Small machine shops and training centres ask us for a robot that works beside people, rolls from one machine to the next and also writes on an upright board. We need a six-axis collaborative robot arm on its own stand, with a hand that holds a marker.

1. Volume: 3,000 a year.
2. Payload 10 kg, hand included, at 1300 mm reach, repeating within ±0.1 mm.
3. Base and shoulder turn at 120°/s, the other axes at 180°/s. The elbow needs ±150°, every other axis a full turn each way, with the hand's air and data lines connected.
4. Two people lift the arm off its stand: 40 kg at most.
5. The stand puts the arm's mounting face 650 to 850 mm above the floor and stays within 1.3 × 1.3 m in plan, pendant included. Stand and arm together weigh 320 kg at most. It isn't bolted down and must not tip, even in a power failure.
6. The stop button brings the arm to rest within 0.5 s. If power fails at rest, the load sinks 50 mm at most. The arm must notice contact with a person.
7. Supply: 48 V from our control cabinet through its 20 A breaker, 350 W on average; shop air at 6 bar. The arm is IP54.
8. Interfaces: tool face ISO 9409-1-50-4-M6; base on four M8 on a 170 mm circle with two 8 mm pins; an 8-pin M8 tool socket; a size 24B machine connector, with the stop loop closed when nothing is docked.
9. The pendant (231 × 300 mm, 1.6 kg, two pegs on its back) hangs on the stand and stays put under a 100 N press.
10. Markers are 18 mm thick. Customers will want other grips within days, without tooling.
11. Factory cost: 9,000 euros, without cabinet and pendant.
12. We machine, weld, form sheet and assemble electronics. Regular suppliers cast, forge, mould, extrude, print, laminate, coat and heat treat, and sell drive components.

**Design reasoning**

## What 10 kg at 1300 mm asks

The payload alone puts 10 × 9.81 × 1.30 = 128 N m on the shoulder. I estimate 140 N m more from the arm's own weight, so about 270. The elbow carries 10 × 9.81 × 0.69 = 68 N m and about 52 of its own. A wrist sees 10 × 9.81 × 0.167 = 16 N m from a load at the tool face, and about 25 in all.

These steps suggest three joint sizes: two large, one medium, three small. Six different joints would fit the loads more closely, but the cost aim favours fewer castings and bought sets.

## Getting the links past each other

The links are 612.7 and 571.55 mm long, and 119.85 mm more to the last axis gives 1304 mm of reach. The upper tube lies 176.2 mm beside the base axis and the forearm 39.3 mm. Between tubes of 110 and 86 mm that leaves 136.9 − 98 = 39 mm, so the elbow folds to about ±168°, where the wrist's housing meets the shoulder's.

| Choice | Taken | Weighed against it | Why that loses |
|---|---|---|---|
| Elbow | links side by side | fork in one plane | the forearm meets the upper arm early |
| Gear | strain wave, 101:1 | planetary | one arc minute of backlash is 0.38 mm at 1300 mm |
| Bus wires | loose, through hollow shafts | slip rings | cost and wear, for two turns of travel |
| Air and data | outside, in loops | through the joints | two 6 mm hoses fill the wrist's 12 mm bore |
| Contact sensing | motor current, two encoders a joint, one force sensor at the tool | torque sensor in each joint | six more sensors against the cost aim |
| Brake | pin and slipping star | electromagnetic disc brake | a longer joint and more holding power |
| Housings | castings | milling from solid | an 11 kg block for each large one (172 × 151 × 160 mm) |

## One joint, three sizes

From the output side a joint holds flange, gear with crossed roller bearing, frameless motor, brake, encoders, round drive board and cap. Each housing is a T whose side port takes the next joint or a tube end.

The gear passes 70% of the motor's torque, so 330 N m needs 330 / (101 × 0.7) = 4.7 N m. At 120°/s the motor turns at 20 × 101 = 2020 rpm, at 180°/s at 3030.

| N m | Large | Medium | Small |
|---|---|---|---|
| Asked, arm stretched | 270 | 120 | 25 |
| Rated / peak at the joint | 300 / 330 | 140 / 150 | 40 / 56 |
| Motor, continuous / peak | 4.25 / 4.7 | 2.0 / 2.15 | 0.57 / 0.8 |
| Brake slips at | 440–570 | 190–245 | 64–82 |
| Seam friction (estimate) | 430 | 180 | 49 |
| Reducer, momentary | 841 | 369 | 143 |

The reducers' limit for average torque and their roller bearings' moment rating have to be confirmed with the supplier.

A steel tube, fixed to the output, runs back through the motor shaft. It keeps the wires off the spinning shaft and carries the magnet ring that gives the joint's angle at power-up. Two read heads lie opposite each other, so a shift of the ring drops out of their mean.

## Holding the arm without power

A spring pushes a 4 mm pin between the six arms of a steel star on the motor shaft; a solenoid pulls it clear. The star is squeezed between dry linings. In the large joint 330 N at 18.8 mm mean radius and friction 0.35 gives 2 × 0.35 × 330 × 0.0188 = 4.3 N m, or 440 at the joint. That holds 270. At friction 0.45 and with the gear's losses, a shock can reach 570 / 0.7 = 810 N m at the output, only 4% under the reducer's 841, so each spring's force has to be measured.

The price is free travel: up to a sixth of a turn of the motor, 0.6° at the joint. After a fall of 13.5 mm the load slips on by 13.5 × 270 / (440 / 0.7 − 270) = 10 mm at the shoulder, and by 6.5 at elbow and wrist. With four arms the load could sink 59 mm in all, over the 50 allowed. The six arms' strength has to be worked out, and the pin's catch tested at 3030 rpm, where an arm passes it every 3.3 ms; with four it would be 5.

## Seams that come apart for service

Each of the ten seams is a neck over a spigot, with sixteen countersunk radial screws under a rubber band. A pin in a slot lets it close in one position only. The tubes are bonded and screwed to their ends. A brake shock of 810 N m would put 37 MPa on the upper tube where it is bored to a 2.5 mm wall, and about 110 at the screw holes, against a yield of 170, so stiffness and mass decide there. In steel that tube would weigh 3.2 kg instead of 1.1.

## A stand meant to stay down unbolted

The floor plate is 1200 × 1200 × 20 mm, on four levelling castors 1100 mm apart. It weighs 224 kg and does most of the holding: (224 × 0.55 + 94 × 0.44) × 9.81 = 1610 N m about the nearest pads. A plate of 1100 × 1100 mm, with the castors 1000 apart, would hold 1290 N m, too little for a hard brake stop. Made 25 mm thick, it would bring stand and arm to 323 kg, over the limit. Outriggers would cost floor space.

A 220 mm pipe carries the arm at 750 mm. One branch holds the machine connector, with a blind plug that bridges the stop loop. The other holds the pendant, whose pegs slide under the hooks of two lugs. The lugs' upturned tips carry it 7 mm inside its top edge; on the pegs alone that edge would lie 25 mm outside the support, and a press there would tip the pendant.

## Materials and processes at 3,000 a year

| Pieces | Material | Process and what it asks |
|---|---|---|
| Housings, elbow bend | A356, T6 | gravity die cast; 1.5° draft on the housings' cores, 1.5 mm stock on seats |
| Arm tubes | 6063-T6 | extruded, ends bored |
| Foot, tube ends, tool housing and flange | 6061-T6 | turned, drilled |
| Output flanges | 7075-T6 | turned; the threads take the seam screws |
| Motor shafts | 42CrMo4 | turned, hardened, ground |
| Brake stars | spring steel | laser cut |
| Caps, hose clamps | PP | injection moulded |
| Fingers | PETG | printed, so a new grip needs no tool |
| Stand | S235 | laser cut, sawn, turned, welded, powder coated |

Gears, bearings, motors, encoders, force sensor, gripper, tool changer, camera, valve and connectors are bought.

## Wires inside, hoses outside

48 V, RS-485 and a stop wire run from joint to joint. Each lead is tied beside the boards that it joins, so that it twists over its free length and not at the plugs. Shoulder peak torque at full speed draws 330 × 2.09 / 0.7 = 985 W, or 20.5 A. That exceeds the cabinet's 20 A breaker, so the controller paces all axes together to stay under it.

Two air hoses and the camera's data cable hang outside in loops of 1605, 490 and 860 mm at base, elbow and wrist. Full turns of base and shoulder together twist the outside lines by about 700°, more than such hoses bear for long. That is 440° a metre, and one turn of wrist 3 puts 360 / 0.86 = 420 on the wrist loop: they must be torsion-rated, and both loops long enough for the twist their maker allows, with a spring retractor for the slack at the base, where the loop already hangs 40 mm above the floor plate.

## Building and servicing

Each joint is built and tested on the bench. The arm then goes up from the foot, seam by seam: thread the wires, enter the pin, tighten crosswise, stretch the band on. Once the boards are plugged in the caps go on; hand, outside lines and pendant follow. With a cap off, the board, its plugs and the solenoid's lead can be reached.

## Check against the brief

| Need | Verdict |
|---|---|
| 10 kg at 1300 mm | holding met by estimate for the motors, with the load's centre at 1300 mm: 270 of 300 N m at the shoulder, 120 of 140 at the elbow; to be tested in motion |
| ±0.1 mm | to be tested |
| Speeds | to be tested: the motors must reach 2020 and 3030 rpm under load |
| Travel | the elbow's links clear each other to ±168° and the other joints have no stops, but the stand blocks some poses; missed when base and shoulder both turn fully, or wrist 3 does, which the outside lines don't bear for long; to be tested over the rest |
| Arm 40 kg | 33.5 kg by estimate; to be weighed |
| Mounting height, plan | met: 750 mm; about 1.20 × 1.23 m |
| 320 kg in all | about 312 kg by estimate; to be weighed, as each millimetre of the floor plate's thickness counts 11 kg and only 8 are left |
| No tipping | not shown: 1610 N m against an estimated 1100 in a brake stop, but 810 N m at the shoulder with the load straight up asks 810 / 1.30 × 2.23 = 1390, plus the arm's share; that has to be worked out, then tested |
| Rest within 0.5 s | not shown: worst when stretched and moving down, where the load's 10 × 1.3² × 2.09 / 0.4 = 88 N m on top of 270 passes the 330 peak; whether the gear's losses make up for that and the arm's inertia must be worked out, or the motor enlarged, then tested |
| Sinks 50 mm at most | to be tested: at worst free travel is 13.5 + 7 + 2 = 22.5 mm, and slip adds 10 + 6.5 to it, 39 mm in all |
| Contact sensing | to be tested; no safety performance level is proved yet |
| 350 W, IP54 | to be tested |
| Interfaces | met: four M6 on 50 mm; four M8 on 170 mm with two 8 mm pins; 8-pin M8 socket; 24B connector, its stop loop bridged by the blind plug |
| Pendant, 100 N | met on the screen and down to the lower edge, where a press lifts the pegs with 48 N, under 10 MPa in a hook; met at the top edge, where a press turns the pendant about the lugs' tips with 100 × 7 = 700 N mm and its weight holds against that with 13 × 100 = 1300 |
| Marker, new grips | met: 18 mm groove, printed fingers |
| 9,000 euros | not costed, so bought sets and castings must be quoted before release; three joint sizes, castings and no joint torque sensors serve it |

Weak spots still open:
- Wrist seams hold 49 N m by friction, below the 56 N m peak. Beyond that, pin and screws bear. A brake shock can pass the friction of the larger seams too. What pins and screws then bear has to be calculated, and the screws made larger if it is too much.
- The arm can reach the stand's branches, so the controller needs a barred space round each, which the model doesn't show.

The model below still has the present outside lines, without retractor or longer loops. They hold up its release, and so do the open questions of the brake stars' strength, of tipping and of the stop within 0.5 s: people stand beside the arm.

design.py (build123d, millimetres) builds the pieces and their assembly, and ends with product, the parts list, where each made piece names the folder of its shop programs. Part 1 of 5:

FILE: design.py
"""Six-axis collaborative arm, 10 kg at 1300 mm, on a tubular stand, with a gripper that holds a marker."""

from functools import cache
from math import atan, cos, degrees, pi, radians, sin, tan

from build123d import *


class Sizes:
    """A set of named sizes."""

    def __init__(self, **sizes):
        vars(self).update(sizes)


# ---------------------------------------------------------------- axes and pose
SHOULDER_HEIGHT = 180.7  # mounting face to axis 2
UPPER_ARM = 612.7  # axis 2 to axis 3
FOREARM = 571.55  # axis 3 to axis 4
WRIST_OFFSET = 174.15  # axis 5 beside axis 1
WRIST_DROP = 119.85  # axis 4 to axis 6
WRIST_REACH = 116.55  # axis 5 to the tool face
UPPER_ARM_OFFSET = 176.2  # upper tube beside axis 1
FOREARM_OFFSET = 39.3  # forearm tube beside axis 1
STAND_TURN, SHOULDER_LEAN, ELBOW_BEND, WRIST_PITCH, WRIST_YAW, TOOL_ROLL = -5, -13.5, 102.5, -87.5, -93, 0

# ---------------------------------------------------------------- threads and fits
PITCH = {2.5: 0.45, 3: 0.5, 4: 0.7, 5: 0.8, 6: 1, 8: 1.25, 12: 1.75}
CLEARANCE = {2.5: 2.9, 3: 3.4, 4: 4.5, 5: 5.5, 6: 6.6, 8: 8.5, 12: 13}
CAP_HEAD = {2.5: (4.5, 2), 3: (5.5, 2.5), 4: (7, 3), 5: (8.5, 4), 6: (10, 5), 8: (13, 6)}  # ISO 4762: head, key
SUNK_HEAD = 2.24  # ISO 10642: head over thread
SUNK_DEPTH = 0.3  # countersunk heads lie so far under a round face
SLIP, SPIGOT_PLAY, BOND = 0.02, 0.05, 0.03  # on the radius: play of a pilot and of a seam's spigot, bond line
BEARING_FIT, CAM_PLAY, TUBE_BOND = 0.004, 0.008, 0.08  # on the radius: middle of k5; of g5; epoxy in a bored tube
TUBE_GRIND, TUBE_PRESS = 0.03, 0.01  # on the radius: what is ground off a cable tube; its interference in the output flange
LEAD_IN, DOWEL_L = 0.5, 8
# Every screw in metal goes in with medium threadlocker, which also seals the tapped through holes; nuts have nylon inserts.

# ---------------------------------------------------------------- joint modules
# A module's z runs from the shoulder of the neck that its output flange sits in toward its cap; its side port looks along +x.
BAND_T, BAND_STRETCH, SLIDE_RING_W, SEAM_GAP = 2, 1.1, 2, 0.5
BALL_W, SEAL_W, SEAL_SECTION, WEB = 7, 4, 4, 1.5  # shaft bearings, lip seals and the web between them
STAR_T, STAR_ARMS, STAR_TIP_W, STAR_TIP_R, PRELOAD_WAVE = 1.5, 6, 2, 0.8, 1
WASHER_T, LINING_T, FRICTION_W, TAB_W, TAB_SLOT_W, TAB_SLOT_DEPTH = 0.5, 0.5, 4.5, 3.7, 4, 1.4
FRICTION_T = WASHER_T + LINING_T
DISC_SPRING_LEFT = 0.2  # what is left of the brake spring's cone when it is fitted
GEAR_SCREWS, OUTPUT_SCREWS = 12, 16  # the hat type reducer's own hole circles
SEAM_PIN_D, SEAM_PIN_L, SEAM_PIN_DEPTH, SEAM_PIN_BACK, SEAM_SLOT_W = 3, 6, 3.5, 3.5, 3.04  # it clocks a seam, under the band
RETAINER_T, RETAINER_NIP, RETAINER_SCREWS, RETAINER_LOBE = 1.5, 0.1, (50, 170, 290), 3.2  # it clamps the rear bearing's outer ring
TUBE_LIP = 1  # the output flange's lip, on which the cable tube seats
HUB_TRAVEL, HUB_FLANGE_T, HUB_WALL = 1, 1.5, 5  # the magnet hub slides so far either way on the cable tube
DOG_D, DOG_L, HUB_SCREW_L, DOG_ANGLE, HUB_CLAMP_ANGLE = 2, 0.8, 5, 0, 90  # one screw clocks that hub, and one clamps it
O_RING_CORD, O_RING_DEPTH, O_RING_GROOVE_W, SEAT_RECESS_W = 1.5, 1.15, 2, 14  # the static seals are squeezed by 23%
KEY_W, KEY_L, KEY_DEPTH, HUB_KEY_DEPTH = 2, 8, 1.2, 1  # DIN 6885 A
PIN_D, ARMATURE_D, ARMATURE_L, STEM_D, STEM_L, PIN_STROKE, PIN_PLAY, ARMATURE_PLAY = 4, 6, 6, 3, 8, 3, 0.025, 0.15
SOLENOID_D, SOLENOID_L, SOLENOID_PILOT, SOLENOID_EARS, SOLENOID_EAR_T, SOLENOID_ANGLE = 13, 20, 1.5, 20, 1.5, 110
PLATE_T, PLATE_PILOT, PLATE_SCREW_L, PLATE_SCREWS = 8, 2, 16, (35, 150, 215, 325)  # uneven, so that the plate fits one way only
SPACER_L, SPACER_AF, SPACER_STUD, BOARD_T, GAP_PAD = 7, 5.5, 6, 1.6, (40, 20, 7.5)
DISC_T, MAGNET_T, OPTICAL_HEAD, MAGNETIC_HEAD, MAGNET_GAP = 0.6, 2, (4, 5.1, 1.6), (5, 5, 0.9), 0.4
TRACK_PITCH = 3.6  # from a magnet ring's master track inward to its nonius track
# The read head fixes its ring's tracks, by its pole width and the master track's pole pairs
WIDE_ENCODER = Sizes(head="Large output encoder head", chip="iC-MU", pole=1.28, pairs=64, bore=41, outside=56)
NARROW_ENCODER = Sizes(head="Output encoder head", chip="iC-MU150", pole=1.5, pairs=32, bore=20, outside=34)
CAP_WALL, CAP_BEAD, CAP_CUP_D, CAP_FLOOR, GASKET_T, GASKET_GAP, GASKET_W = 2.2, 2.5, 6.6, 2, 3, 2, 3.5
CAP_PAD, CAP_PAD_DRAFT = (17, 20), 3.5  # width and height of the raised panel on a wrist cap's tall side
CORE_DRAFT, STOCK = 1.5, 1.5  # castings: degrees on cores, millimetres on machined faces


def module_sizes(**given):
    """One size of joint: the given sizes, and the levels of its stack that follow from them."""
    j = Sizes(**given)
    j.neck_r = j.r - BAND_T
    j.front = j.band + SEAM_GAP
    j.spline_end = j.flange + j.spline_w
    j.roller_end = j.spline_end + j.roller_w
    j.seat = j.roller_end + j.brim_t
    j.back = j.seat + j.bulkhead
    j.cam_start, j.cam_end = j.flange + 4.5, j.spline_end + 6
    j.web = j.back - BALL_W - PRELOAD_WAVE
    j.hub = j.web - WEB - SEAL_W
    j.ledge = j.seat + 3 * j.screw + 5
    j.stack_start = j.back + 1 + j.end_turns
    j.stack_end = j.stack_start + j.stack
    j.star = j.stack_end + j.end_turns + 1.5
    j.collar = j.star - FRICTION_T - j.spring_t - DISC_SPRING_LEFT
    j.clip = j.star + STAR_T + FRICTION_T
    j.plate = j.star + STAR_T + 2 + PLATE_PILOT
    j.deck = j.plate + PLATE_T
    j.retainer = j.deck + RETAINER_NIP
    j.rear_ball = j.retainer - BALL_W
    j.disc, j.shaft_end = j.deck + 3, j.deck + 4
    j.board = j.deck + SPACER_L
    j.board_top = j.board + BOARD_T
    j.magnet = j.board_top + MAGNETIC_HEAD[2] + MAGNET_GAP
    j.master_r = j.encoder.pairs * j.encoder.pole / pi
    j.head_r, j.heads = j.master_r - TRACK_PITCH / 2, (j.head_angle, j.head_angle + 180)
    j.hub_screw, j.tube_end = j.magnet + 5.5, j.magnet + 8
    j.cup = j.board_top + j.pillar
    j.ball_r, j.nose_r, j.track_r, j.brake_r = j.shaft_r + 6, j.shaft_r - 0.5, j.shaft_r - 1, j.shaft_r + 1.5
    j.hub_r, j.disc_r = j.ball_r + 3, j.shaft_r + 8.5
    j.sleeve_r, j.plate_r = j.stator_r + 4, j.post_r + 3.5
    j.board_r, j.pin_r = j.post_r + 4, j.stator_r - 4
    return j


LARGE = module_sizes(
    name="Large", r=75.5, mid=92.2, port=UPPER_ARM_OFFSET - 92.2, band=13, rim=151.5, slant=16.5,
    top=183, tilt=3, crown=16, post_r=64.5, posts=(30, 90, 150, 210, 270, 330),
    bore_r=67.5, wall=4.5, screw=5, screws=16, seam_screw=16, output_screw=30, gear_screw=40, plate_screw=4, dowel=4, pillar=36, window=40,
    gear=32, flange=19, pitch_r=40.5, spline_r=55, spline_w=15, output_r=50, race_r=58, gear_screw_r=66, gear_r=71, mouth_r=71,
    roller_w=24.5, brim_t=3.5, bulkhead=7,
    stator_r=50, stack=27, end_turns=7.5, rotor_r=32, rotor_seat_r=20, shaft_r=15, tube_r=11, front_seal_r=19,
    flange_ring=85, seat_ring=120, star_root_w=9, star_fillet=8, encoder=WIDE_ENCODER, head_angle=180,
    clip_t=1.5, groove_d=31.3, ring_t=1.5, ring_w=2.3, ring_depth=0.5, spring_t=0.6, spring_cone=0.9)
MEDIUM = module_sizes(
    name="Medium", r=60, mid=76, port=65, band=11.5, rim=116.5, slant=22, top=146, tilt=4, crown=14, post_r=50, posts=(45, 135, 225, 315),
    bore_r=53, wall=4, screw=4, screws=16, seam_screw=12, output_screw=25, gear_screw=30, plate_screw=3, dowel=3, pillar=20, window=34,
    gear=25, flange=16, pitch_r=32, spline_r=42.5, spline_w=12, output_r=38.5, race_r=45, gear_screw_r=51, gear_r=55, mouth_r=55,
    roller_w=20.5, brim_t=3.5, bulkhead=6,
    stator_r=41, stack=21, end_turns=5.5, rotor_r=25.5, rotor_seat_r=15, shaft_r=12.5, tube_r=9, front_seal_r=16,
    flange_ring=66, seat_ring=92, star_root_w=9, star_fillet=8, encoder=NARROW_ENCODER, head_angle=0,
    clip_t=1.5, groove_d=26.6, ring_t=1.2, ring_w=1.75, ring_depth=0.5, spring_t=0.5, spring_cone=0.7)
SMALL = module_sizes(
    name="Small", r=45, mid=70, port=WRIST_DROP - 70, band=8.5, rim=99.5, slant=23, top=125, tilt=2, crown=12, post_r=35, posts=(60, 180, 300),
    bore_r=39, wall=3.5, screw=3, screws=16, seam_screw=10, output_screw=20, gear_screw=25, plate_screw=3, dowel=3, pillar=25, window=28,
    gear=17, flange=12, pitch_r=21.5, spline_r=30, spline_w=8.5, output_r=27, race_r=32, gear_screw_r=37, gear_r=40, mouth_r=41,
    roller_w=15.5, brim_t=3, bulkhead=5,
    stator_r=30, stack=13, end_turns=5, rotor_r=18, rotor_seat_r=12, shaft_r=10, tube_r=7, front_seal_r=13.5,
    flange_ring=45, seat_ring=66, star_root_w=7, star_fillet=6, encoder=NARROW_ENCODER, head_angle=270,
    clip_t=1.2, groove_d=22, ring_t=1.2, ring_w=1.75, ring_depth=0.4, spring_t=0.35, spring_cone=0.6)
LONG_PORT = WRIST_OFFSET - FOREARM_OFFSET - SMALL.mid  # the second wrist housing has a longer side port

# ---------------------------------------------------------------- foot, tubes and elbow
FOOT_R, FOOT_H, FOOT_SKIRT, FOOT_INSIDE = 95, SHOULDER_HEIGHT - LARGE.mid, 18, (74, 64)
FOOT_BOLT_R, FOOT_BOLTS, FOOT_PINS, FOOT_SEAT, SCALLOP_R, SCALLOP_FLANK = 85, (45, 135, 225, 315), (0, 180), 20, 8, 40
FOOT_PIN_FIT, FOOT_PIN_DEPTH, FOOT_SLOT_L = 8.03, 10, 10  # a hole for one pin, a slot for the other
FOOT_COVER_R, FOOT_COVER_T, FOOT_RECESS = 77.5, 1.5, (78, 2.5)
INLET_ANGLE, INLET_Z, INLET_FACE = 270, 36, 84  # the arm cable's socket
BEND_R = UPPER_ARM_OFFSET - FOREARM_OFFSET - MEDIUM.mid
BEND_WALL = 5
UPPER_TUBE_R, FORE_TUBE_R, TUBE_WALL, TUBE_LAP = 55, 43, 3, 25
LAP_WALL = 2.5  # the tubes' ends are bored to this wall
TUBE_WEB, WEB_HOLE_R, TIE_BRIDGE, TIE_HOLE_D = 3, 15, 3, 6  # a web in each tube end carries the harness
SHOULDER_CONE = Sizes(name="Shoulder cone", joint=LARGE, tube_r=UPPER_TUBE_R, collar=6, cone=22)
ELBOW_RING = Sizes(name="Elbow ring", joint=MEDIUM, tube_r=UPPER_TUBE_R, collar=3, cone=4)
FOREARM_CONE = Sizes(name="Forearm cone", joint=MEDIUM, tube_r=FORE_TUBE_R, collar=3, cone=15)
WRIST_RING = Sizes(name="Wrist ring", joint=SMALL, tube_r=FORE_TUBE_R, collar=2, cone=3)
TUBE_ENDS = (SHOULDER_CONE, ELBOW_RING, FOREARM_CONE, WRIST_RING)
for end in TUBE_ENDS:
    end.length = end.joint.band + end.collar + end.cone
UPPER_TUBE_L = UPPER_ARM - LARGE.port - MEDIUM.port - SHOULDER_CONE.length - ELBOW_RING.length
FORE_TUBE_L = FOREARM - BEND_R - SMALL.port - FOREARM_CONE.length - WRIST_RING.length
CLAMP_T, CLAMP_W, CLAMP_GAP, CLAMP_GRIP, HOSE_WAY = 14, 20, 8, 16, 12.5
CLAMP_HUMP_R, CLAMP_WALL, CLAMP_DRAFT = 35, 2.5, 0.6
UPPER_CLAMPS, FORE_CLAMPS = (192, 498), (150, 462)  # from axis 2 and from axis 3
CLAMP_TURNS = (55, 0)  # the lowest clamp is turned toward the base, so that the lines wind on the shoulder's neck, clear of the arm

# ---------------------------------------------------------------- tool end
TOOL_FACE, TOOL_THREAD = SMALL.mid - WRIST_REACH, 8
BOSS_R, BOSS_H, RECESS_R, RECESS_H, TOOL_BOLT_R, TOOL_BOLTS = 31.5, 6.5, 15.75, 6.2, 25, (45, 135, 225, 315)  # ISO 9409-1-50-4-M6
TOOL_FLOOR, SENSOR_BACK, SENSOR_FRONT, SENSOR_R = -19, -23, -34, 31
SENSOR_HUB_R, SENSOR_RELIEF = 24, 1  # the measuring hub is free of the housing, and the outer ring of the flange
TOOL_PIN_D, SENSOR_OUTER_PIN, SENSOR_INNER_PIN, CHANGER_PIN_ANGLE, GRIPPER_PIN = 4, 180, 67.5, 22.5, (18, -18)  # three angles and a place
SENSOR_OUTER, SENSOR_INNER = (27.5, (67.5, 157.5, 247.5, 337.5)), (20, (22.5, 112.5, 202.5, 292.5))  # screw circles
TOOL_BOARD_R, TOOL_POST_R, TOOL_POSTS, TOOL_SPACER_L = 38.5, 34.5, (30, 135, 225), 5
TOOL_RING, O_RING_Z, O_RING_GROOVE = 61, -37.5, (30.6, O_RING_GROOVE_W)
SOCKET_ANGLE, SOCKET_Z, SOCKET_FLAT, SOCKET_FLAT_W = 315, -8, 43, 14
PIN_SLOT_L = 6  # each bought unit has a pilot, and takes its pin in a slot that points at it
CHANGER_R, CHANGER_L, CHANGER_PARTING, CHANGER_SEAT, RUN_PLAY = 35, 60, 39, 13.5, 0.03
CHANGER_SPIGOT, LOCK_D, LOCK_Y, LOCK_Z = (17, 18), 10, 19, 29  # the tool half's spigot, and the bolt that lies in its groove
ADAPTER_R, ADAPTER_T, ADAPTER_BOLTS, ADAPTER_SEAT = 48, 18, (0, 90, 180, 270), 10
ADAPTER_SPARE_R, ADAPTER_SPARES = 42, 4  # spare threads round the plate's back
NOTCH_ANGLE, NOTCH_R, NOTCH_AT = 243, 10, 52  # the camera's cable passes the plate's rim here
GRIPPER, GRIPPER_BOLTS, GRIPPER_WINDOW = (76, 56, 98), (64, 44), (48, 16, 15)  # along the jaws' travel, across, along the tool axis; length, height, level
JAW, JAW_Z, JAW_OPEN, JAW_STROKE, JAW_BOLTS = (11, 54, 49), 73, 63, 10, 30
ROD_D, ROD_L, ROD_SEAT, ROD_YS, ROD_PITCH = 6, 88, 8, (21, -13), 26
FINGER_T, FINGER_TIP_W, FINGER_TIP_X, FINGER_KNEE, FINGER_REACH, FINGER_PAD, FINGER_GAP = 16, 38, 37, 120, 178, 50, 5
MARKER_R, MARKER_START, MARKER_L = 9, 104, 125
CAMERA, CAMERA_X, CAMERA_Z, CAMERA_BOLTS, CAMERA_SEAT = (52, 32, 22), 4, 41, 42, 22

# ---------------------------------------------------------------- stand
STAND_H, PIPE_R, PIPE_WALL, TOP_PLATE_T, END_PLATE_T = 750, 110, 4, 20, 6
# The platform's weight holds 1600 N m about its nearest edge; a brake stop of the raised arm with 10 kg asks 1100 N m.
FLOOR_PLATE, FLOOR_PLATE_T, FLOOR_SHIFT, CASTOR_H, CASTOR_SPAN = 1200, 20, 110, 70, 1100  # shifted toward the low branch
CASTOR_STUD, CASTOR_PAD_R, CASTOR_PAD_T = 38, 24, 4
GUSSET, GUSSET_T, GUSSET_ANGLES = (250, 200), 8, (45, 135, 225, 315)
LOW_BRANCH = Sizes(level=630, slope=-10, length=465, mitre=25)
HIGH_BRANCH = Sizes(level=470, slope=36, length=470, mitre=22)
SADDLE_TIP = 25  # the branches' points are cut back to here
LUG_T, LUG_SPAN, LUG_FOOT, LUG_TOP = 4, 173, (-62, -34), 47
LUG_TAB_W, LUG_PLAY = 16, 0.2  # its tab stands in a slot of the plate
PENDANT, PENDANT_LIFT, PENDANT_BACK = (231, 300, 22), 52, (162, 168, 25)
PEG_X, PEG_Z, PEG_D, PEG_L = -90, 38, 6, 8  # the pendant hangs by two pegs
HOOK_L, HOOK_LANDING = 6, 15  # from a peg to the end of the hook over it, and of the ledge under it
LUG_TIP_W = 8  # there the lug turns up and carries the pendant near its top edge
REST_X, REST_W, REST_TOP_W = 45, 24, 14  # and leans on two posts
# The machine socket on the low branch is an industrial connector of size 24B, with its standard cut-out and screw pitches
DOCK_X, DOCK_FLANGE, DOCK_BOLTS, DOCK_WINDOW = -34, (140, 43, 4), (130, 32), (112, 35)
DOCK, DOCK_H, DOCK_WALL, HOOD_H, HOOD_TAPER = (118, 43), 28, 2.5, 76, 1
LID_DEPTH, LID_HINGE, LID_HINGE_R, LID_LUGS = 15, (DOCK[1] / 2 + 5, DOCK_H + 2), 3.5, (56, 8)  # the lid stands open beside the hood
LEVER_T, LEVER_PIVOT, LEVER_CATCH, LEVER_PIN = 1.5, 14, DOCK_H + 14, (6, 6)
INSERT, INSERT_EARS, INSERT_SCREWS, INSERT_SEAT = (96, 33, 34), (111, 2), (104, 27), 8  # each insert's ears lie so far from the mating face
CONTACTS, CONTACT_PITCH, CONTACT_D, CONTACT_L = (12, 2), (6.7, 19.5), 2.5, 8
BULKHEAD_ANGLE, BULKHEADS = 110, ((0, 715), (0, 682), (18, 715))  # air, air, camera: degrees further round, height
VALVE, VALVE_COIL, VALVE_R, VALVE_ANGLE, VALVE_PORT_PITCH, VALVE_BOLTS = (27, 56, 18), (22, 43, 17), 290, 100, 14, ((7, 21), (-7, -21))
GUARD, GUARD_T, GUARD_FOOT, GUARD_SHIFT, GUARD_BOLTS = (200, 100, 34), 2, 20, 26, (222, 70)  # span, length and height of the valve's guard
COLUMN_TIE = (18, 660)  # the mount that takes the outside lines' pull off their fittings: degrees further round, height
GROMMET_Z, GROMMET_HOLE, GROMMET_BORE, GROMMET_LIP = 45, 20, 11.5, 3

# ---------------------------------------------------------------- sockets and fittings: thread, its length, hexagon, nose, its length
INLET, TOOL_SOCKET, DATA_SOCKET = (20, 12, 25, 23, 22), (8, 6, 10, 8, 9), (12, 10, 16, 12, 14)
AIR_UNION, AIR_ELBOW_H, AIR_ELBOW_L = (12, 10, 16, 13, 20), 16, 11
VALVE_FITTING, SILENCER = (5, 4, 10, 9.6, 18), (5, 4, 8, 7, 8)


# ================================================================ modelling aids
BASED = (Align.CENTER, Align.CENTER, Align.MIN)


def polar(r, angle, z=0):
    return (r * cos(radians(angle)), r * sin(radians(angle)), z)


def spaced(count, first=0.0):
    """Angles of count even steps; first is in steps."""
    return [360 * (k + first) / count for k in range(count)]


def axial(r, angles, z, way=1):
    """Places on a circle whose z points out of a face that looks along way x Z."""
    return [Location(Plane(polar(r, a, z), (1, 0, 0), (0, 0, way))) for a in angles]


def radial(r, angles, z):
    """Places round a cylinder whose z points out of it."""
    return [Location(Plane(polar(r, a, z), (0, 0, 1), polar(1, a))) for a in angles]


def slanted(z, angle):
    """A plane through (0, 0, z) that rises toward +x."""
    return Plane((0, 0, z), (cos(radians(angle)), 0, sin(radians(angle))), (-sin(radians(angle)), 0, cos(radians(angle))))


def side_port(j, port=None):
    """The seam at a housing's side port."""
    return Location(Plane((port or j.port, 0, j.mid), (0, 0, 1), (1, 0, 0)))


def chamfered(*corners):
    """An outline through corners (r, z); a third number breaks that corner."""
    points = []
    for before, (r, z, *edge), after in zip(corners[-1:] + corners[:-1], corners, corners[1:] + corners[:1]):
        here = Vector(r, z)
        ends = [here + (Vector(*other[:2]) - here).normalized() * edge[0] for other in (before, after)] if edge else [here]
        points += [(p.X, p.Y) for p in ends]
    return points


def ring_outline(inner, outer, start, end):
    return [(inner, start), (outer, start), (outer, end), (inner, end)]


def turn(outline, mode=Mode.ADD):
    """Revolves a half section (r, z) about Z in the part being built."""
    with BuildSketch(Plane.XZ) as section:
        Polygon(*outline, align=None)
    revolve(section.sketch, Axis.Z, mode=mode)


def holes(places, d, depth, kind="drill", sink=0, counter=None, pitch=None):
    """A pattern of like holes. kind: drill, ream, tap (blind) or tap through; sink: a countersink's diameter; counter: a counterbore's diameter and depth."""
    return Sizes(places=places, d=d, depth=depth, kind=kind, sink=sink, counter=counter, pitch=pitch or PITCH.get(d))


def drill(*patterns):
    """Cuts hole patterns into the part being built."""
    for h in patterns:
        with Locations(*h.places):
            if h.sink:
                CounterSinkHole(h.d / 2, h.sink / 2, h.depth, 90)
            elif h.counter:
                CounterBoreHole(h.d / 2, h.counter[0] / 2, h.counter[1], h.depth)
            else:
                Hole(h.d / 2, h.depth)
            if h.kind == "tap":
                Hole((h.d - h.pitch) / 2, h.depth + 2 * h.pitch)


@cache
def make_ring(inner, outer, start, end):
    """A plain ring: washers, bearing rings, discs and coil springs."""
    with BuildPart() as ring:
        turn(ring_outline(inner, outer, start, end))
    return ring.part


# ================================================================ seams
def seam_places(j, r):
    """Between the output screws of the flange."""
    return radial(r, [180 / OUTPUT_SCREWS + a for a in spaced(j.screws)], j.band / 2)


def seam_pin_place(j):
    return radial(j.bore_r - SPIGOT_PLAY, (0,), j.band - SEAM_PIN_BACK)[0]


def neck_holes(j, seam=Location()):
    """Countersunk holes round a neck, under its band."""
    places = [seam * p for p in seam_places(j, j.neck_r)]
    return holes(places, j.screw + 0.2, j.neck_r - j.bore_r + 1, sink=SUNK_HEAD * j.screw + 2 * SUNK_DEPTH)


def spigot_holes(j, kind="tap"):
    """Their threads in the spigot that the neck takes, and the seat of its pin."""
    return [holes(seam_places(j, j.bore_r - SPIGOT_PLAY), j.screw, j.seam_screw - (j.neck_r - j.bore_r) + 2, kind),
            holes([seam_pin_place(j)], SEAM_PIN_D - 0.02, SEAM_PIN_DEPTH, "ream")]


SEAM_SLOT_DEPTH = SEAM_PIN_BACK + SEAM_PIN_D / 2 + 0.5


@cache
def make_pin_slot(j):
    """The slot in a neck's end that takes the spigot's pin: a seam closes in one position, with its screw holes in line."""
    with BuildPart() as slot:
        with Locations((j.bore_r - 1, 0, j.band)):
            Box(j.neck_r - j.bore_r + 2, SEAM_SLOT_W, SEAM_SLOT_DEPTH, align=(Align.MIN, Align.CENTER, Align.MAX))
    return slot.part


def neck_bore_outline(j):
    """The machined bore of a neck, with its lead-in."""
    return [(0, -1), (j.bore_r, -1), (j.bore_r, j.band - LEAD_IN), (j.bore_r + LEAD_IN, j.band), (0, j.band)]


@cache
def make_neck_bore(j):
    slot = make_pin_slot(j)
    with BuildPart() as bore:
        turn(neck_bore_outline(j))
        add(slot)
    return bore.part


@cache
def make_band(j):
    """Flat rubber ring over the seam screws; drawn as moulded, with a small bore, so that it grips the neck."""
    with BuildPart() as band:
        turn(ring_outline(j.neck_r - BAND_STRETCH, j.r, 0, j.band))
    return band.part


def slide_ring_outline(j):
    return ring_outline(j.neck_r + SPIGOT_PLAY, j.r - 0.2, j.band + 0.1, j.band + SLIDE_RING_W)


@cache
def make_slide_ring(j):
    """PTFE ring that floats on the housing's nose, between its shoulder and the band. It shields the output bearing's own lip seal."""
    with BuildPart() as ring:
        turn(slide_ring_outline(j))
    return ring.part


# ================================================================ housings
def rim_level(j, x):
    return j.rim + x * tan(radians(j.slant))


@cache
def port_blend(j, port):
    """The side port, which flows out of the barrel: a loft through rings from the barrel's face to the port's shoulder."""
    low, high = max(j.band + SLIDE_RING_W + 0.3, j.mid - j.r - 8), rim_level(j, j.r) - 0.3

    def point(around, t):
        c, s, r = cos(radians(around)), sin(radians(around)), j.r - 0.2
        start = Vector(polar(j.r - 0.4, 93 * s, (low + high) / 2 + (high - low) / 2 * c))
        corner, end = Vector(j.r * abs(c) + 0.08 * j.r * s ** 8, (j.r + 0.3 * s ** 8) * s, j.mid + r * c), Vector(port, r * s, j.mid + r * c)
        out = Vector(polar(1, 93 * s))
        along = corner - start - out * ((corner - start).dot(out) - 0.8)
        return start * (1 - t) ** 3 + (start + along * 0.6) * 3 * t * (1 - t) ** 2 + (end + (corner - end) * 0.6) * 3 * t * t * (1 - t) + end * t ** 3

    def ring(points):
        return Wire([Edge.make_spline(points, periodic=True, parameters=list(range(len(points) + 1)))])

    angles = spaced(24, 0.5)
    rings = [ring([point(a, k / 6) for a in angles]) for k in range(7)]
    root = ring([Vector(-j.r / 4, j.r / 2 * sin(radians(a)), j.mid + j.r / 2 * cos(radians(a))) for a in angles])
    skin = [Face(root), *Shell.make_loft([root, rings[0]], ruled=True).faces(), *Shell.make_loft(rings).faces(), Face(rings[-1])]
    return Solid(Shell(skin)).fix()


def lean(height):
    return height * tan(radians(CORE_DRAFT))


@cache
def gear_room(j):
    """The room for the gear, as cast."""
    mouth, floor, hub, middle = j.front - STOCK, j.seat - STOCK, j.hub - STOCK, j.back - BALL_W
    with BuildPart() as room:
        turn(chamfered((0, mouth), (j.gear_r - 1, mouth), (j.gear_r - 1 - lean(floor - mouth), floor, 1.5), (j.hub_r + 2, floor, 1.5), (j.hub_r + 1, hub),
                       (j.shaft_r + 2, hub), (j.shaft_r + 1.5, middle), (0, middle)))
    return room.part


@cache
def motor_room(j):
    """The room for motor and board, as cast: a sleeve for the stator, tied to the wall by four ribs."""
    mouth, crest, floor, middle = rim_level(j, j.r) + 2 * STOCK, j.plate + STOCK, j.back + STOCK, j.back - BALL_W
    wall_r, core_r = j.r - j.wall, j.stator_r - 2.5
    with BuildPart() as room:
        turn(chamfered((0, middle), (j.shaft_r + 1.5, middle), (j.shaft_r + 4, floor),
                       (core_r - lean(crest - floor), floor, 1.5), (core_r, crest), (j.sleeve_r, crest),
                       (j.sleeve_r + lean(crest - j.ledge), j.ledge, 1.5), (wall_r - lean(mouth - j.ledge), j.ledge, 1.5), (wall_r, mouth), (0, mouth)))
        with BuildSketch(Plane.XY.offset(crest)):
            with Locations(*[Rot(0, 0, a) * Pos(j.stator_r + 1, 0) for a in PLATE_SCREWS]):
                Rectangle(j.r - j.stator_r, 2 * j.plate_screw + 1, align=(Align.MIN, Align.CENTER))
        extrude(amount=j.ledge - crest - 1, taper=-CORE_DRAFT, mode=Mode.SUBTRACT)
    return room.part


@cache
def port_room(j, port):
    """The side port's hollow as cast, with the window that takes the wires into the barrel."""
    mouth = port + j.band + STOCK
    low, high = min(j.mid - 10, j.stack_end - 4), j.mid + j.bore_r - 5
    with BuildPart() as room:
        with BuildSketch(Plane(side_port(j, mouth))):
            Circle(j.bore_r - 1)
        extrude(amount=0.65 * j.r - mouth, taper=CORE_DRAFT)
        Cylinder(j.r - 0.5, j.top, align=BASED, rotation=(0, 0, 180), mode=Mode.SUBTRACT)
        with BuildSketch(Plane((j.r + 1, 0, (low + high) / 2), (0, 0, 1), (1, 0, 0))):
            RectangleRounded(high - low, j.window, 10)
        extrude(amount=-j.wall - 7.5, taper=CORE_DRAFT)
    return room.part


def mouth_end(j):
    """So far a housing's mouth clears the collar of the output flange."""
    return j.flange + 3


def ring_wall_r(bore):
    """An O-ring of this bore lies against the outer wall of its groove."""
    return bore / 2 + O_RING_CORD


def gear_seat_outline(j):
    """What is machined from the front: the gear's pilot and seat, the recess for the O-ring under its brim, the hub, and the seal's bore."""
    wall_r, floor = ring_wall_r(j.seat_ring), j.seat + O_RING_DEPTH
    recess = [(wall_r, j.seat), (wall_r, floor), (wall_r - SEAT_RECESS_W, floor), (wall_r - SEAT_RECESS_W, j.seat)]
    seal_r, step = j.shaft_r + SEAL_SECTION, j.mouth_r - j.gear_r
    mouth = [(j.mouth_r, mouth_end(j)), (j.gear_r, mouth_end(j) + step)] if step else []
    return [(0, j.front), (j.mouth_r + LEAD_IN, j.front), (j.mouth_r, j.front + LEAD_IN), *mouth, (j.gear_r, j.seat), *recess, (j.hub_r, j.seat), (j.hub_r, j.hub),
            (seal_r + LEAD_IN, j.hub), (seal_r, j.hub + LEAD_IN), (seal_r, j.hub + SEAL_W), (0, j.hub + SEAL_W)]


def motor_seat_outline(j):
    """What is machined from the back: the bearing's seat, the stator's seat and the face for the bearing plate."""
    return [(0, j.hub), (j.shaft_r + 3, j.hub), (j.shaft_r + 3, j.web),
            (j.ball_r, j.web), (j.ball_r, j.back - LEAD_IN), (j.ball_r + LEAD_IN, j.back),
            (j.stator_r - 1.5, j.back), (j.stator_r - 1.5, j.stack_start), (j.stator_r, j.stack_start),
            (j.stator_r, j.plate - LEAD_IN), (j.stator_r + LEAD_IN, j.plate),
            (j.plate_r + 0.7, j.plate), (j.plate_r + 0.7, j.deck), (0, j.deck)]


def gear_screw_places(j, z):
    return axial(j.gear_screw_r, spaced(GEAR_SCREWS, 0.5), z, -1)


def plate_screw_places(j, z):
    return axial(j.sleeve_r + 0.5, PLATE_SCREWS, z)


def housing_holes(j, port):
    gear_thread = j.gear_screw - (j.seat - j.spline_end - 0.5) + 1.5
    return [holes(gear_screw_places(j, j.seat), j.screw, gear_thread, "tap"),
            holes(plate_screw_places(j, j.plate), j.plate_screw, PLATE_SCREW_L - PLATE_T + 1.5, "tap"),
            neck_holes(j, side_port(j, port))]


LEAD_SLOT = 14  # the motor's leads leave the sleeve here


@cache
def make_housing(j, port=None):
    """T-shaped casting, which the foundry heat treats to T6: the barrel holds gear and motor, the side port takes the next flange or tube end."""
    port = port or j.port
    blend, rooms, bore = port_blend(j, port), [gear_room(j), motor_room(j), port_room(j, port)], side_port(j, port) * make_neck_bore(j)
    with BuildPart() as housing:
        with Locations((0, 0, j.band + SLIDE_RING_W)):
            Cylinder(j.r, j.top, align=BASED, rotation=(0, 0, 180))
        with Locations((0, 0, j.front)):
            Cylinder(j.neck_r, SLIDE_RING_W, align=BASED)
        split(bisect_by=slanted(j.rim, j.slant), keep=Keep.BOTTOM)
        add(blend)
        with BuildSketch(Plane(side_port(j, port))):
            Circle(j.neck_r)
        extrude(amount=j.band)
        for room in (*rooms, bore):
            add(room, mode=Mode.SUBTRACT)
        turn(gear_seat_outline(j), Mode.SUBTRACT)
        turn(motor_seat_outline(j), Mode.SUBTRACT)
        with BuildSketch(Plane.XY.offset(j.stack_end)):
            with Locations((j.stator_r - 2, 0)):
                SlotCenterToCenter(10, LEAD_SLOT)
        extrude(amount=j.deck - j.stack_end, mode=Mode.SUBTRACT)
        drill(*housing_holes(j, port))
    return housing.part


# ================================================================ caps
def cap_plane(j):
    return slanted(j.rim + GASKET_GAP / cos(radians(j.slant)), j.slant)


@cache
def cap_dome(j, wall=0):
    """The cap's dome, from the slanted rim to the nearly level crown; with wall, the room under it."""
    foot = cap_plane(j).origin.Z + (-0.5 if wall else 1)
    with BuildPart() as dome:
        for step in (0, 12, 25, 38, 51, 64, 76, 86):
            rise, tuck = sin(radians(step)) / sin(radians(86)), (1 - cos(radians(step))) ** 2 / (1 - cos(radians(86))) ** 2
            slope = degrees(atan(tan(radians(j.slant)) * (1 - rise) + tan(radians(j.tilt)) * rise))
            r = j.r - 0.2 - wall - 2 * rise - (j.crown - 2 - wall * 0.7) * tuck
            with BuildSketch(slanted(foot + (j.top - wall - foot) * rise, slope)):
                Ellipse(r / cos(radians(slope)), r)
        loft()
    return dome.part


@cache
def cap_outside(j):
    """The cap as a solid: dome, rim bead, a wrist cap's raised panel and the screws' recesses."""
    dome, rim = cap_dome(j), cap_plane(j).origin.Z
    with BuildPart() as solid:
        for rise, r in ((0, j.r + 0.6), (CAP_BEAD, j.r + 0.55)):
            with BuildSketch(slanted(rim + rise, j.slant)):
                Ellipse(r / cos(radians(j.slant)), r)
        loft()
        add(dome)
        if j is SMALL:
            with BuildSketch(Plane.XY.offset(rim_level(j, -j.r) + GASKET_GAP + CAP_BEAD - 0.3)):
                Circle(j.r + 0.3)
                with Locations((-j.r, 0)):
                    Rectangle(9, CAP_PAD[0], mode=Mode.INTERSECT)
            extrude(amount=CAP_PAD[1], taper=CAP_PAD_DRAFT)
        with Locations(*axial(j.post_r, j.posts, j.cup + CAP_FLOOR)):
            Cone(CAP_CUP_D / 2, CAP_CUP_D / 2 + 0.7, 20, align=BASED, mode=Mode.SUBTRACT)
            Hole(CLEARANCE[3] / 2, CAP_FLOOR)
    return solid.part


@cache
def cap_inside(j):
    """The room under the cap, less the cups that bear on the pillars."""
    dome = cap_dome(j, CAP_WALL)
    with BuildPart() as room:
        add(dome)
        with Locations(*axial(j.post_r, j.posts, j.cup)):
            Cone(CAP_CUP_D / 2 + 1.4, CAP_CUP_D / 2 + 2.1, 20, align=BASED, mode=Mode.SUBTRACT)
    return room.part


@cache
def make_cap(j):
    outside, inside = cap_outside(j), cap_inside(j)
    with BuildPart() as cap:
        add(outside)
        add(inside, mode=Mode.SUBTRACT)
    return cap.part


def gasket_place(j):
    return Location(slanted(j.rim, j.slant)) * Pos(GASKET_GAP / 2 * tan(radians(j.slant)), 0)


@cache
def make_gasket(j):
    """Self-adhesive closed-cell EPDM foam on the housing's rim; the cap squeezes it by a third."""
    with BuildPart() as gasket:
        with BuildSketch():
            Ellipse(j.r / cos(radians(j.slant)), j.r)
            Ellipse((j.r - GASKET_W) / cos(radians(j.slant)), j.r - GASKET_W, mode=Mode.SUBTRACT)
        extrude(amount=GASKET_T)
    return gasket.part


# ================================================================ output side
def output_screw_seat(j):
    return j.spline_end + j.screw + 3 - j.output_screw


def output_screw_places(j, z):
    return axial(j.output_r, spaced(OUTPUT_SCREWS), z, -1)


def dowel_place(j, z, way=1):
    return axial(j.output_r, spaced(OUTPUT_SCREWS, 0.5)[:1], z, way)


def output_flange_outline(j):
    """The cable tube's socket is bored in one holding with the gear's pilot and face."""
    seal_r, collar_r, lip, socket_r = j.front_seal_r, j.mouth_r - 0.4, mouth_end(j) - 0.5, j.tube_r - TUBE_GRIND - TUBE_PRESS
    return chamfered((j.tube_r - 1, 0, 0.6), (j.bore_r - SPIGOT_PLAY, 0, LEAD_IN), (j.bore_r - SPIGOT_PLAY, j.band),
                     (collar_r, j.band), (collar_r, lip, LEAD_IN), (j.spline_r, lip, LEAD_IN),
                     (j.spline_r, j.flange), (seal_r, j.flange, LEAD_IN), (seal_r, j.flange - SEAL_W),
                     (socket_r, j.flange - SEAL_W, LEAD_IN), (socket_r, TUBE_LIP), (j.tube_r - 1, TUBE_LIP))


def flange_groove_outline(j):
    """For the O-ring under the circular spline, between the grease and the output screws."""
    wall_r = ring_wall_r(j.flange_ring)
    return ring_outline(wall_r - O_RING_GROOVE_W, wall_r, j.flange - O_RING_DEPTH, j.flange)


def output_flange_holes(j):
    return [holes(output_screw_places(j, 0), CLEARANCE[j.screw], j.flange + 0.5, counter=(CAP_HEAD[j.screw][0] + 0.5, output_screw_seat(j))),
            holes(dowel_place(j, j.flange), j.dowel - 0.02, j.dowel, "ream"),
            *spigot_holes(j)]


@cache
def make_output_flange(j):
    with BuildPart() as flange:
        turn(output_flange_outline(j))
        turn(flange_groove_outline(j), Mode.SUBTRACT)
        drill(*output_flange_holes(j))
    return flange.part


def cable_tube_outline(j, ground=TUBE_GRIND):
    """ground: what is taken off the drawn tube."""
    return chamfered((j.tube_r - 1, TUBE_LIP), (j.tube_r - ground, TUBE_LIP, 0.3), (j.tube_r - ground, j.tube_end, 0.3), (j.tube_r - 1, j.tube_end))


def hub_screw_place(j, r, angle=DOG_ANGLE):
    return radial(r, (angle,), j.hub_screw)[0]


def dog_slot_place(j):
    """The closed end of the slot in which the dog slides, just inside the tube."""
    return hub_screw_place(j, j.tube_r - 1.4) * Pos(-HUB_TRAVEL, 0)


@cache
def make_cable_tube(j):
    """Turns with the output, shields the wires from the motor shaft and carries the magnet ring.
    It is pressed into the flange with retaining compound and stands free in the shaft, 0.5 from its bore all round."""
    with BuildPart() as tube:
        turn(cable_tube_outline(j))
        with BuildSketch(Plane(dog_slot_place(j))):
            SlotCenterPoint((HUB_SCREW_L, 0), (0, 0), DOG_D)
        extrude(amount=HUB_WALL, mode=Mode.SUBTRACT)
    return tube.part


def magnet_hub_outline(j):
    """It is let down until the ring lies on two shims of the gap's thickness on the read heads; then it is clamped, and the shims are drawn out.
    Its lip stands clear of the tube's end, and is flared for the wires."""
    pilot_r, flange_r, body_r = j.encoder.bore / 2 - BOND, j.encoder.outside / 2 - 1, j.tube_r + HUB_WALL
    back, lip = j.magnet + MAGNET_T, j.tube_end + HUB_TRAVEL
    top = lip + 2
    return chamfered((j.tube_r, j.magnet, 0.3), (pilot_r, j.magnet, 0.3), (pilot_r, back), (flange_r, back), (flange_r, back + HUB_FLANGE_T, 0.3),
                     (body_r, back + HUB_FLANGE_T), (body_r, top, LEAD_IN), (j.tube_r + 1.5, top), (j.tube_r - 0.2, top - 0.5), (j.tube_r - 1, top - 1.5),
                     (j.tube_r - 1, lip), (j.tube_r, lip))


def magnet_hub_holes(j):
    return [holes([hub_screw_place(j, j.tube_r + HUB_WALL, angle) for angle in (DOG_ANGLE, HUB_CLAMP_ANGLE)], 3, HUB_WALL + 0.5, "tap through")]


def hub_screw_top(j):
    """The screw's dog stands in the tube's slot, and its shoulder bears on the tube."""
    return hub_screw_place(j, j.tube_r - TUBE_GRIND + HUB_SCREW_L - DOG_L)


def hub_clamp_top(j):
    """This screw's flat point presses on the tube."""
    return hub_screw_place(j, j.tube_r - TUBE_GRIND + HUB_SCREW_L, HUB_CLAMP_ANGLE)


@cache
def make_magnet_hub(j):
    with BuildPart() as hub:
        turn(magnet_hub_outline(j))
        drill(*magnet_hub_holes(j))
    return hub.part


def make_magnet_ring(j):
    """It gives the joint's angle at power-up; the code disc counts the motor's turning from there.
    Its two heads lie opposite each other, so a shift of the ring drops out of their mean."""
    return make_ring(j.encoder.bore / 2, j.encoder.outside / 2, j.magnet, j.magnet + MAGNET_T)


# ================================================================ strain wave gear with its crossed roller bearing
# The unit comes with the seals between its own rings and its output bearing's lip seal, which are left off
@cache
def make_circular_spline(j):
    with BuildPart() as spline:
        turn(ring_outline(j.pitch_r, j.spline_r - SLIP, j.flange, j.spline_end))
        drill(holes(output_screw_places(j, j.flange), CLEARANCE[j.screw], j.spline_w), holes(dowel_place(j, j.flange, -1), j.dowel + 0.05, 6.5))
    return spline.part


def raceway(j, play):
    """The V of the rollers' track, upward."""
    r, middle = j.race_r + play, (j.spline_end + j.roller_end) / 2
    return [(r - 0.8, middle - 1.8), (r + 1, middle), (r - 0.8, middle + 1.8)]


@cache
def make_roller_inner(j):
    with BuildPart() as ring:
        turn([(j.pitch_r + 1, j.spline_end), (j.race_r - 0.8, j.spline_end), *raceway(j, 0),
              (j.race_r - 0.8, j.roller_end - 0.5), (j.pitch_r + 1, j.roller_end - 0.5)])
        drill(roller_threads(j))
    return ring.part


def roller_threads(j):
    return holes(output_screw_places(j, j.spline_end), j.screw, j.screw + 6)


@cache
def make_roller_outer(j):
    start = j.spline_end + 0.5
    with BuildPart() as ring:
        turn([(j.gear_r - SLIP, start), (j.race_r - 0.77, start), *raceway(j, 0.03), (j.race_r - 0.77, j.roller_end), (j.gear_r - SLIP, j.roller_end)])
        drill(holes(gear_screw_places(j, start), CLEARANCE[j.screw], j.roller_w))
    return ring.part


FLEX_WALL = 0.6


@cache
def make_flexspline(j):
    """Hat-shaped: toothed cup, diaphragm and the brim that the housing holds."""
    cup_r, sheet = j.pitch_r - 0.05, j.roller_end + 1
    with BuildPart() as hat:
        turn([(cup_r - FLEX_WALL, j.flange + 0.5), (cup_r, j.flange + 0.5), (cup_r, sheet),
              (j.race_r, sheet), (j.race_r, j.roller_end), (j.gear_r - SLIP, j.roller_end),
              (j.gear_r - SLIP, j.seat), (j.race_r, j.seat), (j.race_r, sheet + FLEX_WALL), (cup_r - FLEX_WALL, sheet + FLEX_WALL)])
        drill(holes(gear_screw_places(j, j.roller_end), CLEARANCE[j.screw], j.brim_t))
    return hat.part


@cache
def make_wave_generator(j):
    """The cam slides onto the shaft's key, between a shoulder and a snap ring. With its thin ball bearing it is drawn round."""
    r, start, hub_r = j.pitch_r - FLEX_WALL - 0.1, j.flange + 1, j.nose_r + 4
    with BuildPart() as cam:
        turn([(j.nose_r, j.cam_start), (hub_r, j.cam_start), (hub_r, start), (r - 4, start), (r - 4, start + 1), (r - 1, start + 1),
              (r - 1, start), (r, start), (r, j.spline_end), (hub_r, j.spline_end), (hub_r, j.cam_end), (j.nose_r, j.cam_end)])
        Box(j.nose_r + HUB_KEY_DEPTH, KEY_W + 0.02, j.cam_end, align=(Align.MIN, Align.CENTER, Align.MIN), mode=Mode.SUBTRACT)
    return cam.part


@cache
def make_lip_seal(shaft_r, bore_r):
    """Its rubber jacket is 0.2 larger than the bore."""
    outer = bore_r + 0.1
    with BuildPart() as seal:
        turn([(shaft_r + 0.6, 0), (outer, 0), (outer, SEAL_W), (outer - 1.2, SEAL_W), (outer - 1.2, 1.2),
              (shaft_r + 1.6, 1.2), (shaft_r + 1, 3.2), (shaft_r - 0.15, 3.2), (shaft_r - 0.15, 2.2)])
    return seal.part


# ================================================================ motor
@cache
def make_stator(j):
    bore, inner, outer = j.rotor_r + 0.5, j.rotor_r + 2, j.stator_r - 2.5
    first, last = j.stack_start - j.end_turns, j.stack_end + j.end_turns
    with BuildPart() as stator:
        turn(chamfered((inner, first, 1), (outer, first, 1), (outer, j.stack_start),
                       (j.stator_r - BOND, j.stack_start), (j.stator_r - BOND, j.stack_end), (outer, j.stack_end),
                       (outer, last, 1), (inner, last, 1), (inner, j.stack_end), (bore, j.stack_end), (bore, j.stack_start), (inner, j.stack_start)))
    return stator.part


def make_rotor(j):
    return make_ring(j.rotor_seat_r, j.rotor_r, j.stack_start - 1, j.stack_end + 1)


def shaft_grooves(j):
    """Floor radius, start, end and land radius of the grooves: for the brake's circlip (DIN 471), and the snap rings at cam and rear bearing."""
    return [(j.groove_d / 2, j.clip - 0.1, j.clip + j.clip_t, j.brake_r),
            (j.nose_r - j.ring_depth, j.cam_start - j.ring_t, j.cam_start + 0.1, j.nose_r),
            (j.shaft_r - j.ring_depth, j.retainer - 0.1, j.retainer + j.ring_t, j.shaft_r)]


def shaft_seats(j):
    """Radius, start and end of what is ground: the front seal's track, the cam's seat, the front journal with the rear seal's track, the rear journal."""
    journal, step = j.shaft_r + BEARING_FIT, j.flange + 0.5
    return [(j.track_r, step - SEAL_W, step), (j.nose_r - CAM_PLAY, step + 1, j.cam_end), (journal, j.cam_end, j.back), (journal, j.rear_ball, j.shaft_end)]

def motor_shaft_outline(j, stock=0):
    """stock: what the lathe leaves for grinding."""
    (track, start, step), (nose, _, _), (journal, _, _) = [(r + stock, first, last) for r, first, last in shaft_seats(j)[:3]]
    bore, seat, collar = j.tube_r + 0.5, j.rotor_seat_r - BOND, j.rotor_seat_r + 2.2
    return chamfered((bore, start), (track, start, LEAD_IN + stock), (track, step), (nose, step + 1),
                     (nose, j.cam_end), (journal, j.cam_end, 0.2 + stock / 2), (journal, j.back), (j.brake_r, j.back), (j.brake_r, j.back + 2),
                     (seat, j.back + 2, 0.2), (seat, j.stack_end + 1), (collar, j.stack_end + 1), (collar, j.collar), (j.brake_r, j.collar),
                     (j.brake_r, j.rear_ball, 0.3), (journal, j.rear_ball), (journal, j.shaft_end, 0.3 + stock), (bore, j.shaft_end))


def key_place(j):
    """The floor of the keyway under the wave generator."""
    return radial(j.nose_r - KEY_DEPTH, (0,), j.cam_end - 1 - KEY_L / 2)[0]


def tab_slot_place(j):
    """The floor of the slot for the friction washers' tabs, at its closed end."""
    return radial(j.brake_r - TAB_SLOT_DEPTH, (0,), j.star - FRICTION_T)[0]


@cache
def make_motor_shaft(j):
    with BuildPart() as shaft:
        turn(motor_shaft_outline(j))
        for floor, start, end, land in shaft_grooves(j):
            turn(ring_outline(floor, land + 1, start, end), Mode.SUBTRACT)
        with BuildSketch(Plane(key_place(j))):
            SlotOverall(KEY_L + 0.2, KEY_W)
        with BuildSketch(Plane(tab_slot_place(j))):
            SlotCenterPoint((BALL_W / 2, 0), (0, 0), TAB_SLOT_W)
        extrude(amount=j.rotor_seat_r, mode=Mode.SUBTRACT)
    return shaft.part


@cache
def make_snap_ring(j, seat_r):
    """A flat ring without lugs, series SW."""
    with BuildPart() as ring:
        with BuildSketch():
            Circle(seat_r - j.ring_depth + j.ring_w)
            Circle(seat_r - j.ring_depth, mode=Mode.SUBTRACT)
            Rectangle(seat_r + j.ring_w, 2, align=(Align.MAX, Align.CENTER), mode=Mode.SUBTRACT)
        extrude(amount=j.ring_t)
    return ring.part


@cache
def make_key():
    with BuildPart() as key:
        with BuildSketch():
            SlotOverall(KEY_L, KEY_W)
        extrude(amount=KEY_W)
    return key.part


def ball_track(r):
    """Where the rings of a deep groove bearing meet."""
    return [(r, 0), (r, 2), (r - 0.9, 3), (r - 0.9, BALL_W - 3), (r, BALL_W - 2), (r, BALL_W)]


@cache
def make_ball_inner(j):
    with BuildPart() as ring:
        turn([(j.shaft_r, 0), *ball_track(j.shaft_r + 1.9), (j.shaft_r, BALL_W)])
    return ring.part


@cache
def make_ball_outer(j):
    with BuildPart() as ring:
        turn([(j.ball_r, 0), *ball_track(j.shaft_r + 1.93), (j.ball_r, BALL_W)])
    return ring.part


@cache
def make_preload_spring(j):
    """Wave washer before the front bearing, which floats; its crests stand 0.2 into the faces on both sides, and its waves run straight across."""
    inner, outer, gap, thick = j.ball_r - 2.5, j.ball_r - 0.2, PRELOAD_WAVE, 0.4
    wave = [(outer * k / 8, (gap - thick) / 2 + (gap + 0.4 - thick) / 2 * cos(radians(45 * k))) for k in range(-9, 10)]
    with BuildPart() as spring:
        with BuildSketch(Plane.XZ):
            with BuildLine():
                under, over = Spline(*wave), Spline(*[(x, z + thick) for x, z in wave])
                Line(under @ 0, over @ 0)
                Line(under @ 1, over @ 1)
            make_face()
        extrude(amount=outer + 1, both=True)
        turn(ring_outline(inner, outer, -1, gap + 1), Mode.INTERSECT)
    return spring.part


def bearing_plate_outline(j):
    """The rear bearing locates the shaft against the gear's thrust, 210 N either way at most: its outer ring lies between this plate's shoulder and the retainer."""
    front = j.plate - PLATE_PILOT
    return chamfered((j.ball_r + 1, front), (j.stator_r - SLIP, front, LEAD_IN),
                     (j.stator_r - SLIP, j.plate), (j.plate_r, j.plate, 0.3), (j.plate_r, j.deck, 0.3),
                     (j.ball_r, j.deck, LEAD_IN), (j.ball_r, j.rear_ball), (j.ball_r - 2, j.rear_ball), (j.ball_r - 2, front + 1), (j.ball_r + 1, front + 1))


def retainer_screw_places(j, z):
    return axial(j.ball_r + 5.5, RETAINER_SCREWS, z)


@cache
def make_retainer(j):
    with BuildPart() as retainer:
        with BuildSketch() as outline:
            Circle(j.ball_r + 2.5)
            with Locations(*retainer_screw_places(j, 0)):
                Circle(RETAINER_LOBE)
            fillet(outline.vertices().filter_by(lambda v: abs(Vector(v).length - j.ball_r - 2.5) < 0.01 and abs(v.Y) > 1), 2)
            Circle(j.ball_r - 1.5, mode=Mode.SUBTRACT)
            with Locations(*retainer_screw_places(j, 0)):
                Circle(CLEARANCE[2.5] / 2, mode=Mode.SUBTRACT)
        extrude(amount=RETAINER_T)
    return retainer.part


def brake_place(j):
    """The floor of the recess in the bearing plate's back, which centres the solenoid on the pin's guide."""
    return Rot(0, 0, SOLENOID_ANGLE) * Pos(j.pin_r, 0, j.deck - SOLENOID_PILOT)


def ear_places(z=0):
    """z: from the ears' underside."""
    return [Pos(0, side * SOLENOID_EARS / 2, SOLENOID_PILOT + z) for side in (1, -1)]


def wire_notch(j):
    """Centre and radius of the notch that lets the wires past plate and board."""
    return j.sleeve_r + j.window / 2, j.window / 2


def bearing_plate_holes(j):
    through = PLATE_T + PLATE_PILOT
    return [holes(plate_screw_places(j, j.deck), CLEARANCE[j.plate_screw], PLATE_T),
            holes(axial(j.post_r, j.posts, j.deck), 3, PLATE_T, "tap through"),
            holes([brake_place(j) * p for p in ear_places()] + retainer_screw_places(j, j.deck), 2.5, 5.5, "tap"),
            holes([brake_place(j) * Pos(0, 0, SOLENOID_PILOT)], PIN_D, through, "ream", counter=(SOLENOID_D, SOLENOID_PILOT))]


@cache
def make_bearing_plate(j):
    centre, radius = wire_notch(j)
    with BuildPart() as plate:
        turn(bearing_plate_outline(j))
        with Locations((centre, 0, j.deck)):
            Hole(radius)
        drill(*bearing_plate_holes(j))
    return plate.part


# ================================================================ pin brake
@cache
def make_brake_star(j):
    """Held on the shaft by friction only: it slips before the gear is overloaded.
    Its arms taper out of wide fillets, so that they spring evenly. Whether they stay elastic when a loss of power drops the pin at full speed has to be worked out."""
    hub_r, tip_r = j.brake_r + 5, j.pin_r + 1.5
    heel_w = j.star_root_w + (j.star_root_w - STAR_TIP_W) * hub_r / (tip_r - hub_r)
    with BuildPart() as star:
        with BuildSketch() as outline:
            Circle(hub_r)
            with PolarLocations(0, STAR_ARMS):
                Polygon((0, -heel_w / 2), (tip_r, -STAR_TIP_W / 2), (tip_r, STAR_TIP_W / 2), (0, heel_w / 2), align=None)
            fillet(outline.vertices().filter_by(lambda v: Vector(v).length < hub_r + 0.01 and min(abs(v.X), abs(v.Y)) > 1), j.star_fillet)
            fillet(outline.vertices().filter_by(lambda v: Vector(v).length > tip_r), STAR_TIP_R)
            Circle(j.brake_r + 0.1, mode=Mode.SUBTRACT)
        extrude(amount=STAR_T)
    return star.part


@cache
def make_friction_washer(j):
    """It carries a bonded lining; its tab turns it with the shaft, so that only the star slips."""
    with BuildPart() as washer:
        with BuildSketch():
            Circle(j.brake_r + FRICTION_W)
            Circle(j.brake_r + 0.15, mode=Mode.SUBTRACT)
            with Locations((j.brake_r - TAB_SLOT_DEPTH + 0.2, 0)):
                Rectangle(FRICTION_W / 2, TAB_W, align=(Align.MIN, Align.CENTER))
        extrude(amount=WASHER_T)
    return washer.part


def make_brake_lining(j):
    return make_ring(j.brake_r + 0.15, j.brake_r + FRICTION_W, 0, LINING_T)


def disc_spring_outline(j):
    inner, outer = j.brake_r + 0.2, j.brake_r + FRICTION_W - 0.5
    return [(inner, 0), (outer, j.spring_cone), (outer, j.spring_cone + j.spring_t), (inner, j.spring_t)]


@cache
def make_disc_spring(j):
    """Drawn free. Fitted, the three sizes press with 330, 165 and 65 N, on the flat of their curves. On linings of friction 0.35 to 0.45
    the joints slip at 440 to 570, 190 to 245 and 64 to 82 N m, against 266, 120 and 25 from weight and payload;
    with the gear's losses that is 810, 350 and 117 at most, under the reducers' momentary limits of 841, 369 and 143."""
    with BuildPart() as spring:
        turn(disc_spring_outline(j))
    return spring.part


@cache
def make_circlip(j):
    with BuildPart() as clip:
        with BuildSketch():
            Circle(j.brake_r + 2.4)
            with Locations((j.brake_r + 2, 2.8), (j.brake_r + 2, -2.8)):
                Circle(2)
                Circle(0.9, mode=Mode.SUBTRACT)
            Circle(j.groove_d / 2, mode=Mode.SUBTRACT)
            Rectangle(j.brake_r + 5, 1.4, align=(Align.MIN, Align.CENTER), mode=Mode.SUBTRACT)
        extrude(amount=j.clip_t)
    return clip.part


def brake_pin_outline(stock=0):
    """z = 0 is the plunger's face, which lands on the bearing plate when the pin drops."""
    nose, tail, tip = PIN_D / 2 - PIN_PLAY + stock, STEM_D / 2 - BOND, SOLENOID_PILOT - (PLATE_T + PLATE_PILOT + 1 + PIN_STROKE)
    return chamfered((0, tip), (nose, tip, 0.3 + stock), (nose, 0), (tail, 0), (tail, ARMATURE_L - 2, 0.3), (0, ARMATURE_L - 2))


@cache
def make_plunger():
    with BuildPart() as plunger:
        turn([(STEM_D / 2, 0), (ARMATURE_D / 2 - ARMATURE_PLAY, 0), (ARMATURE_D / 2 - ARMATURE_PLAY, ARMATURE_L),
              (STEM_D / 2, ARMATURE_L), (STEM_D / 2, ARMATURE_L + STEM_L), (0, ARMATURE_L + STEM_L),
              (0, ARMATURE_L - 1.5), (STEM_D / 2, ARMATURE_L - 1.5)])
    return plunger.part


@cache
def make_brake_pin():
    with BuildPart() as pin:
        turn(brake_pin_outline())
    return pin.part


PIN_SPRING = Sizes(wire=0.3, outer=4.8, coils=8, free=14)  # 0.34 N on the dropped pin, 0.68 N on the lifted one
# The 6 V coil gets the full 12 V for 0.1 s and so lifts the dropped pin with 1.3 N cold and 0.8 N at 90 C; then it holds on 30% PWM, with 0.7 W
COIL = Sizes(volts=6, ohms=18, supply=12, warm=0.8, cold=1.3)


def make_pin_spring():
    return make_ring(PIN_SPRING.outer / 2 - PIN_SPRING.wire, PIN_SPRING.outer / 2, 0, STEM_L)
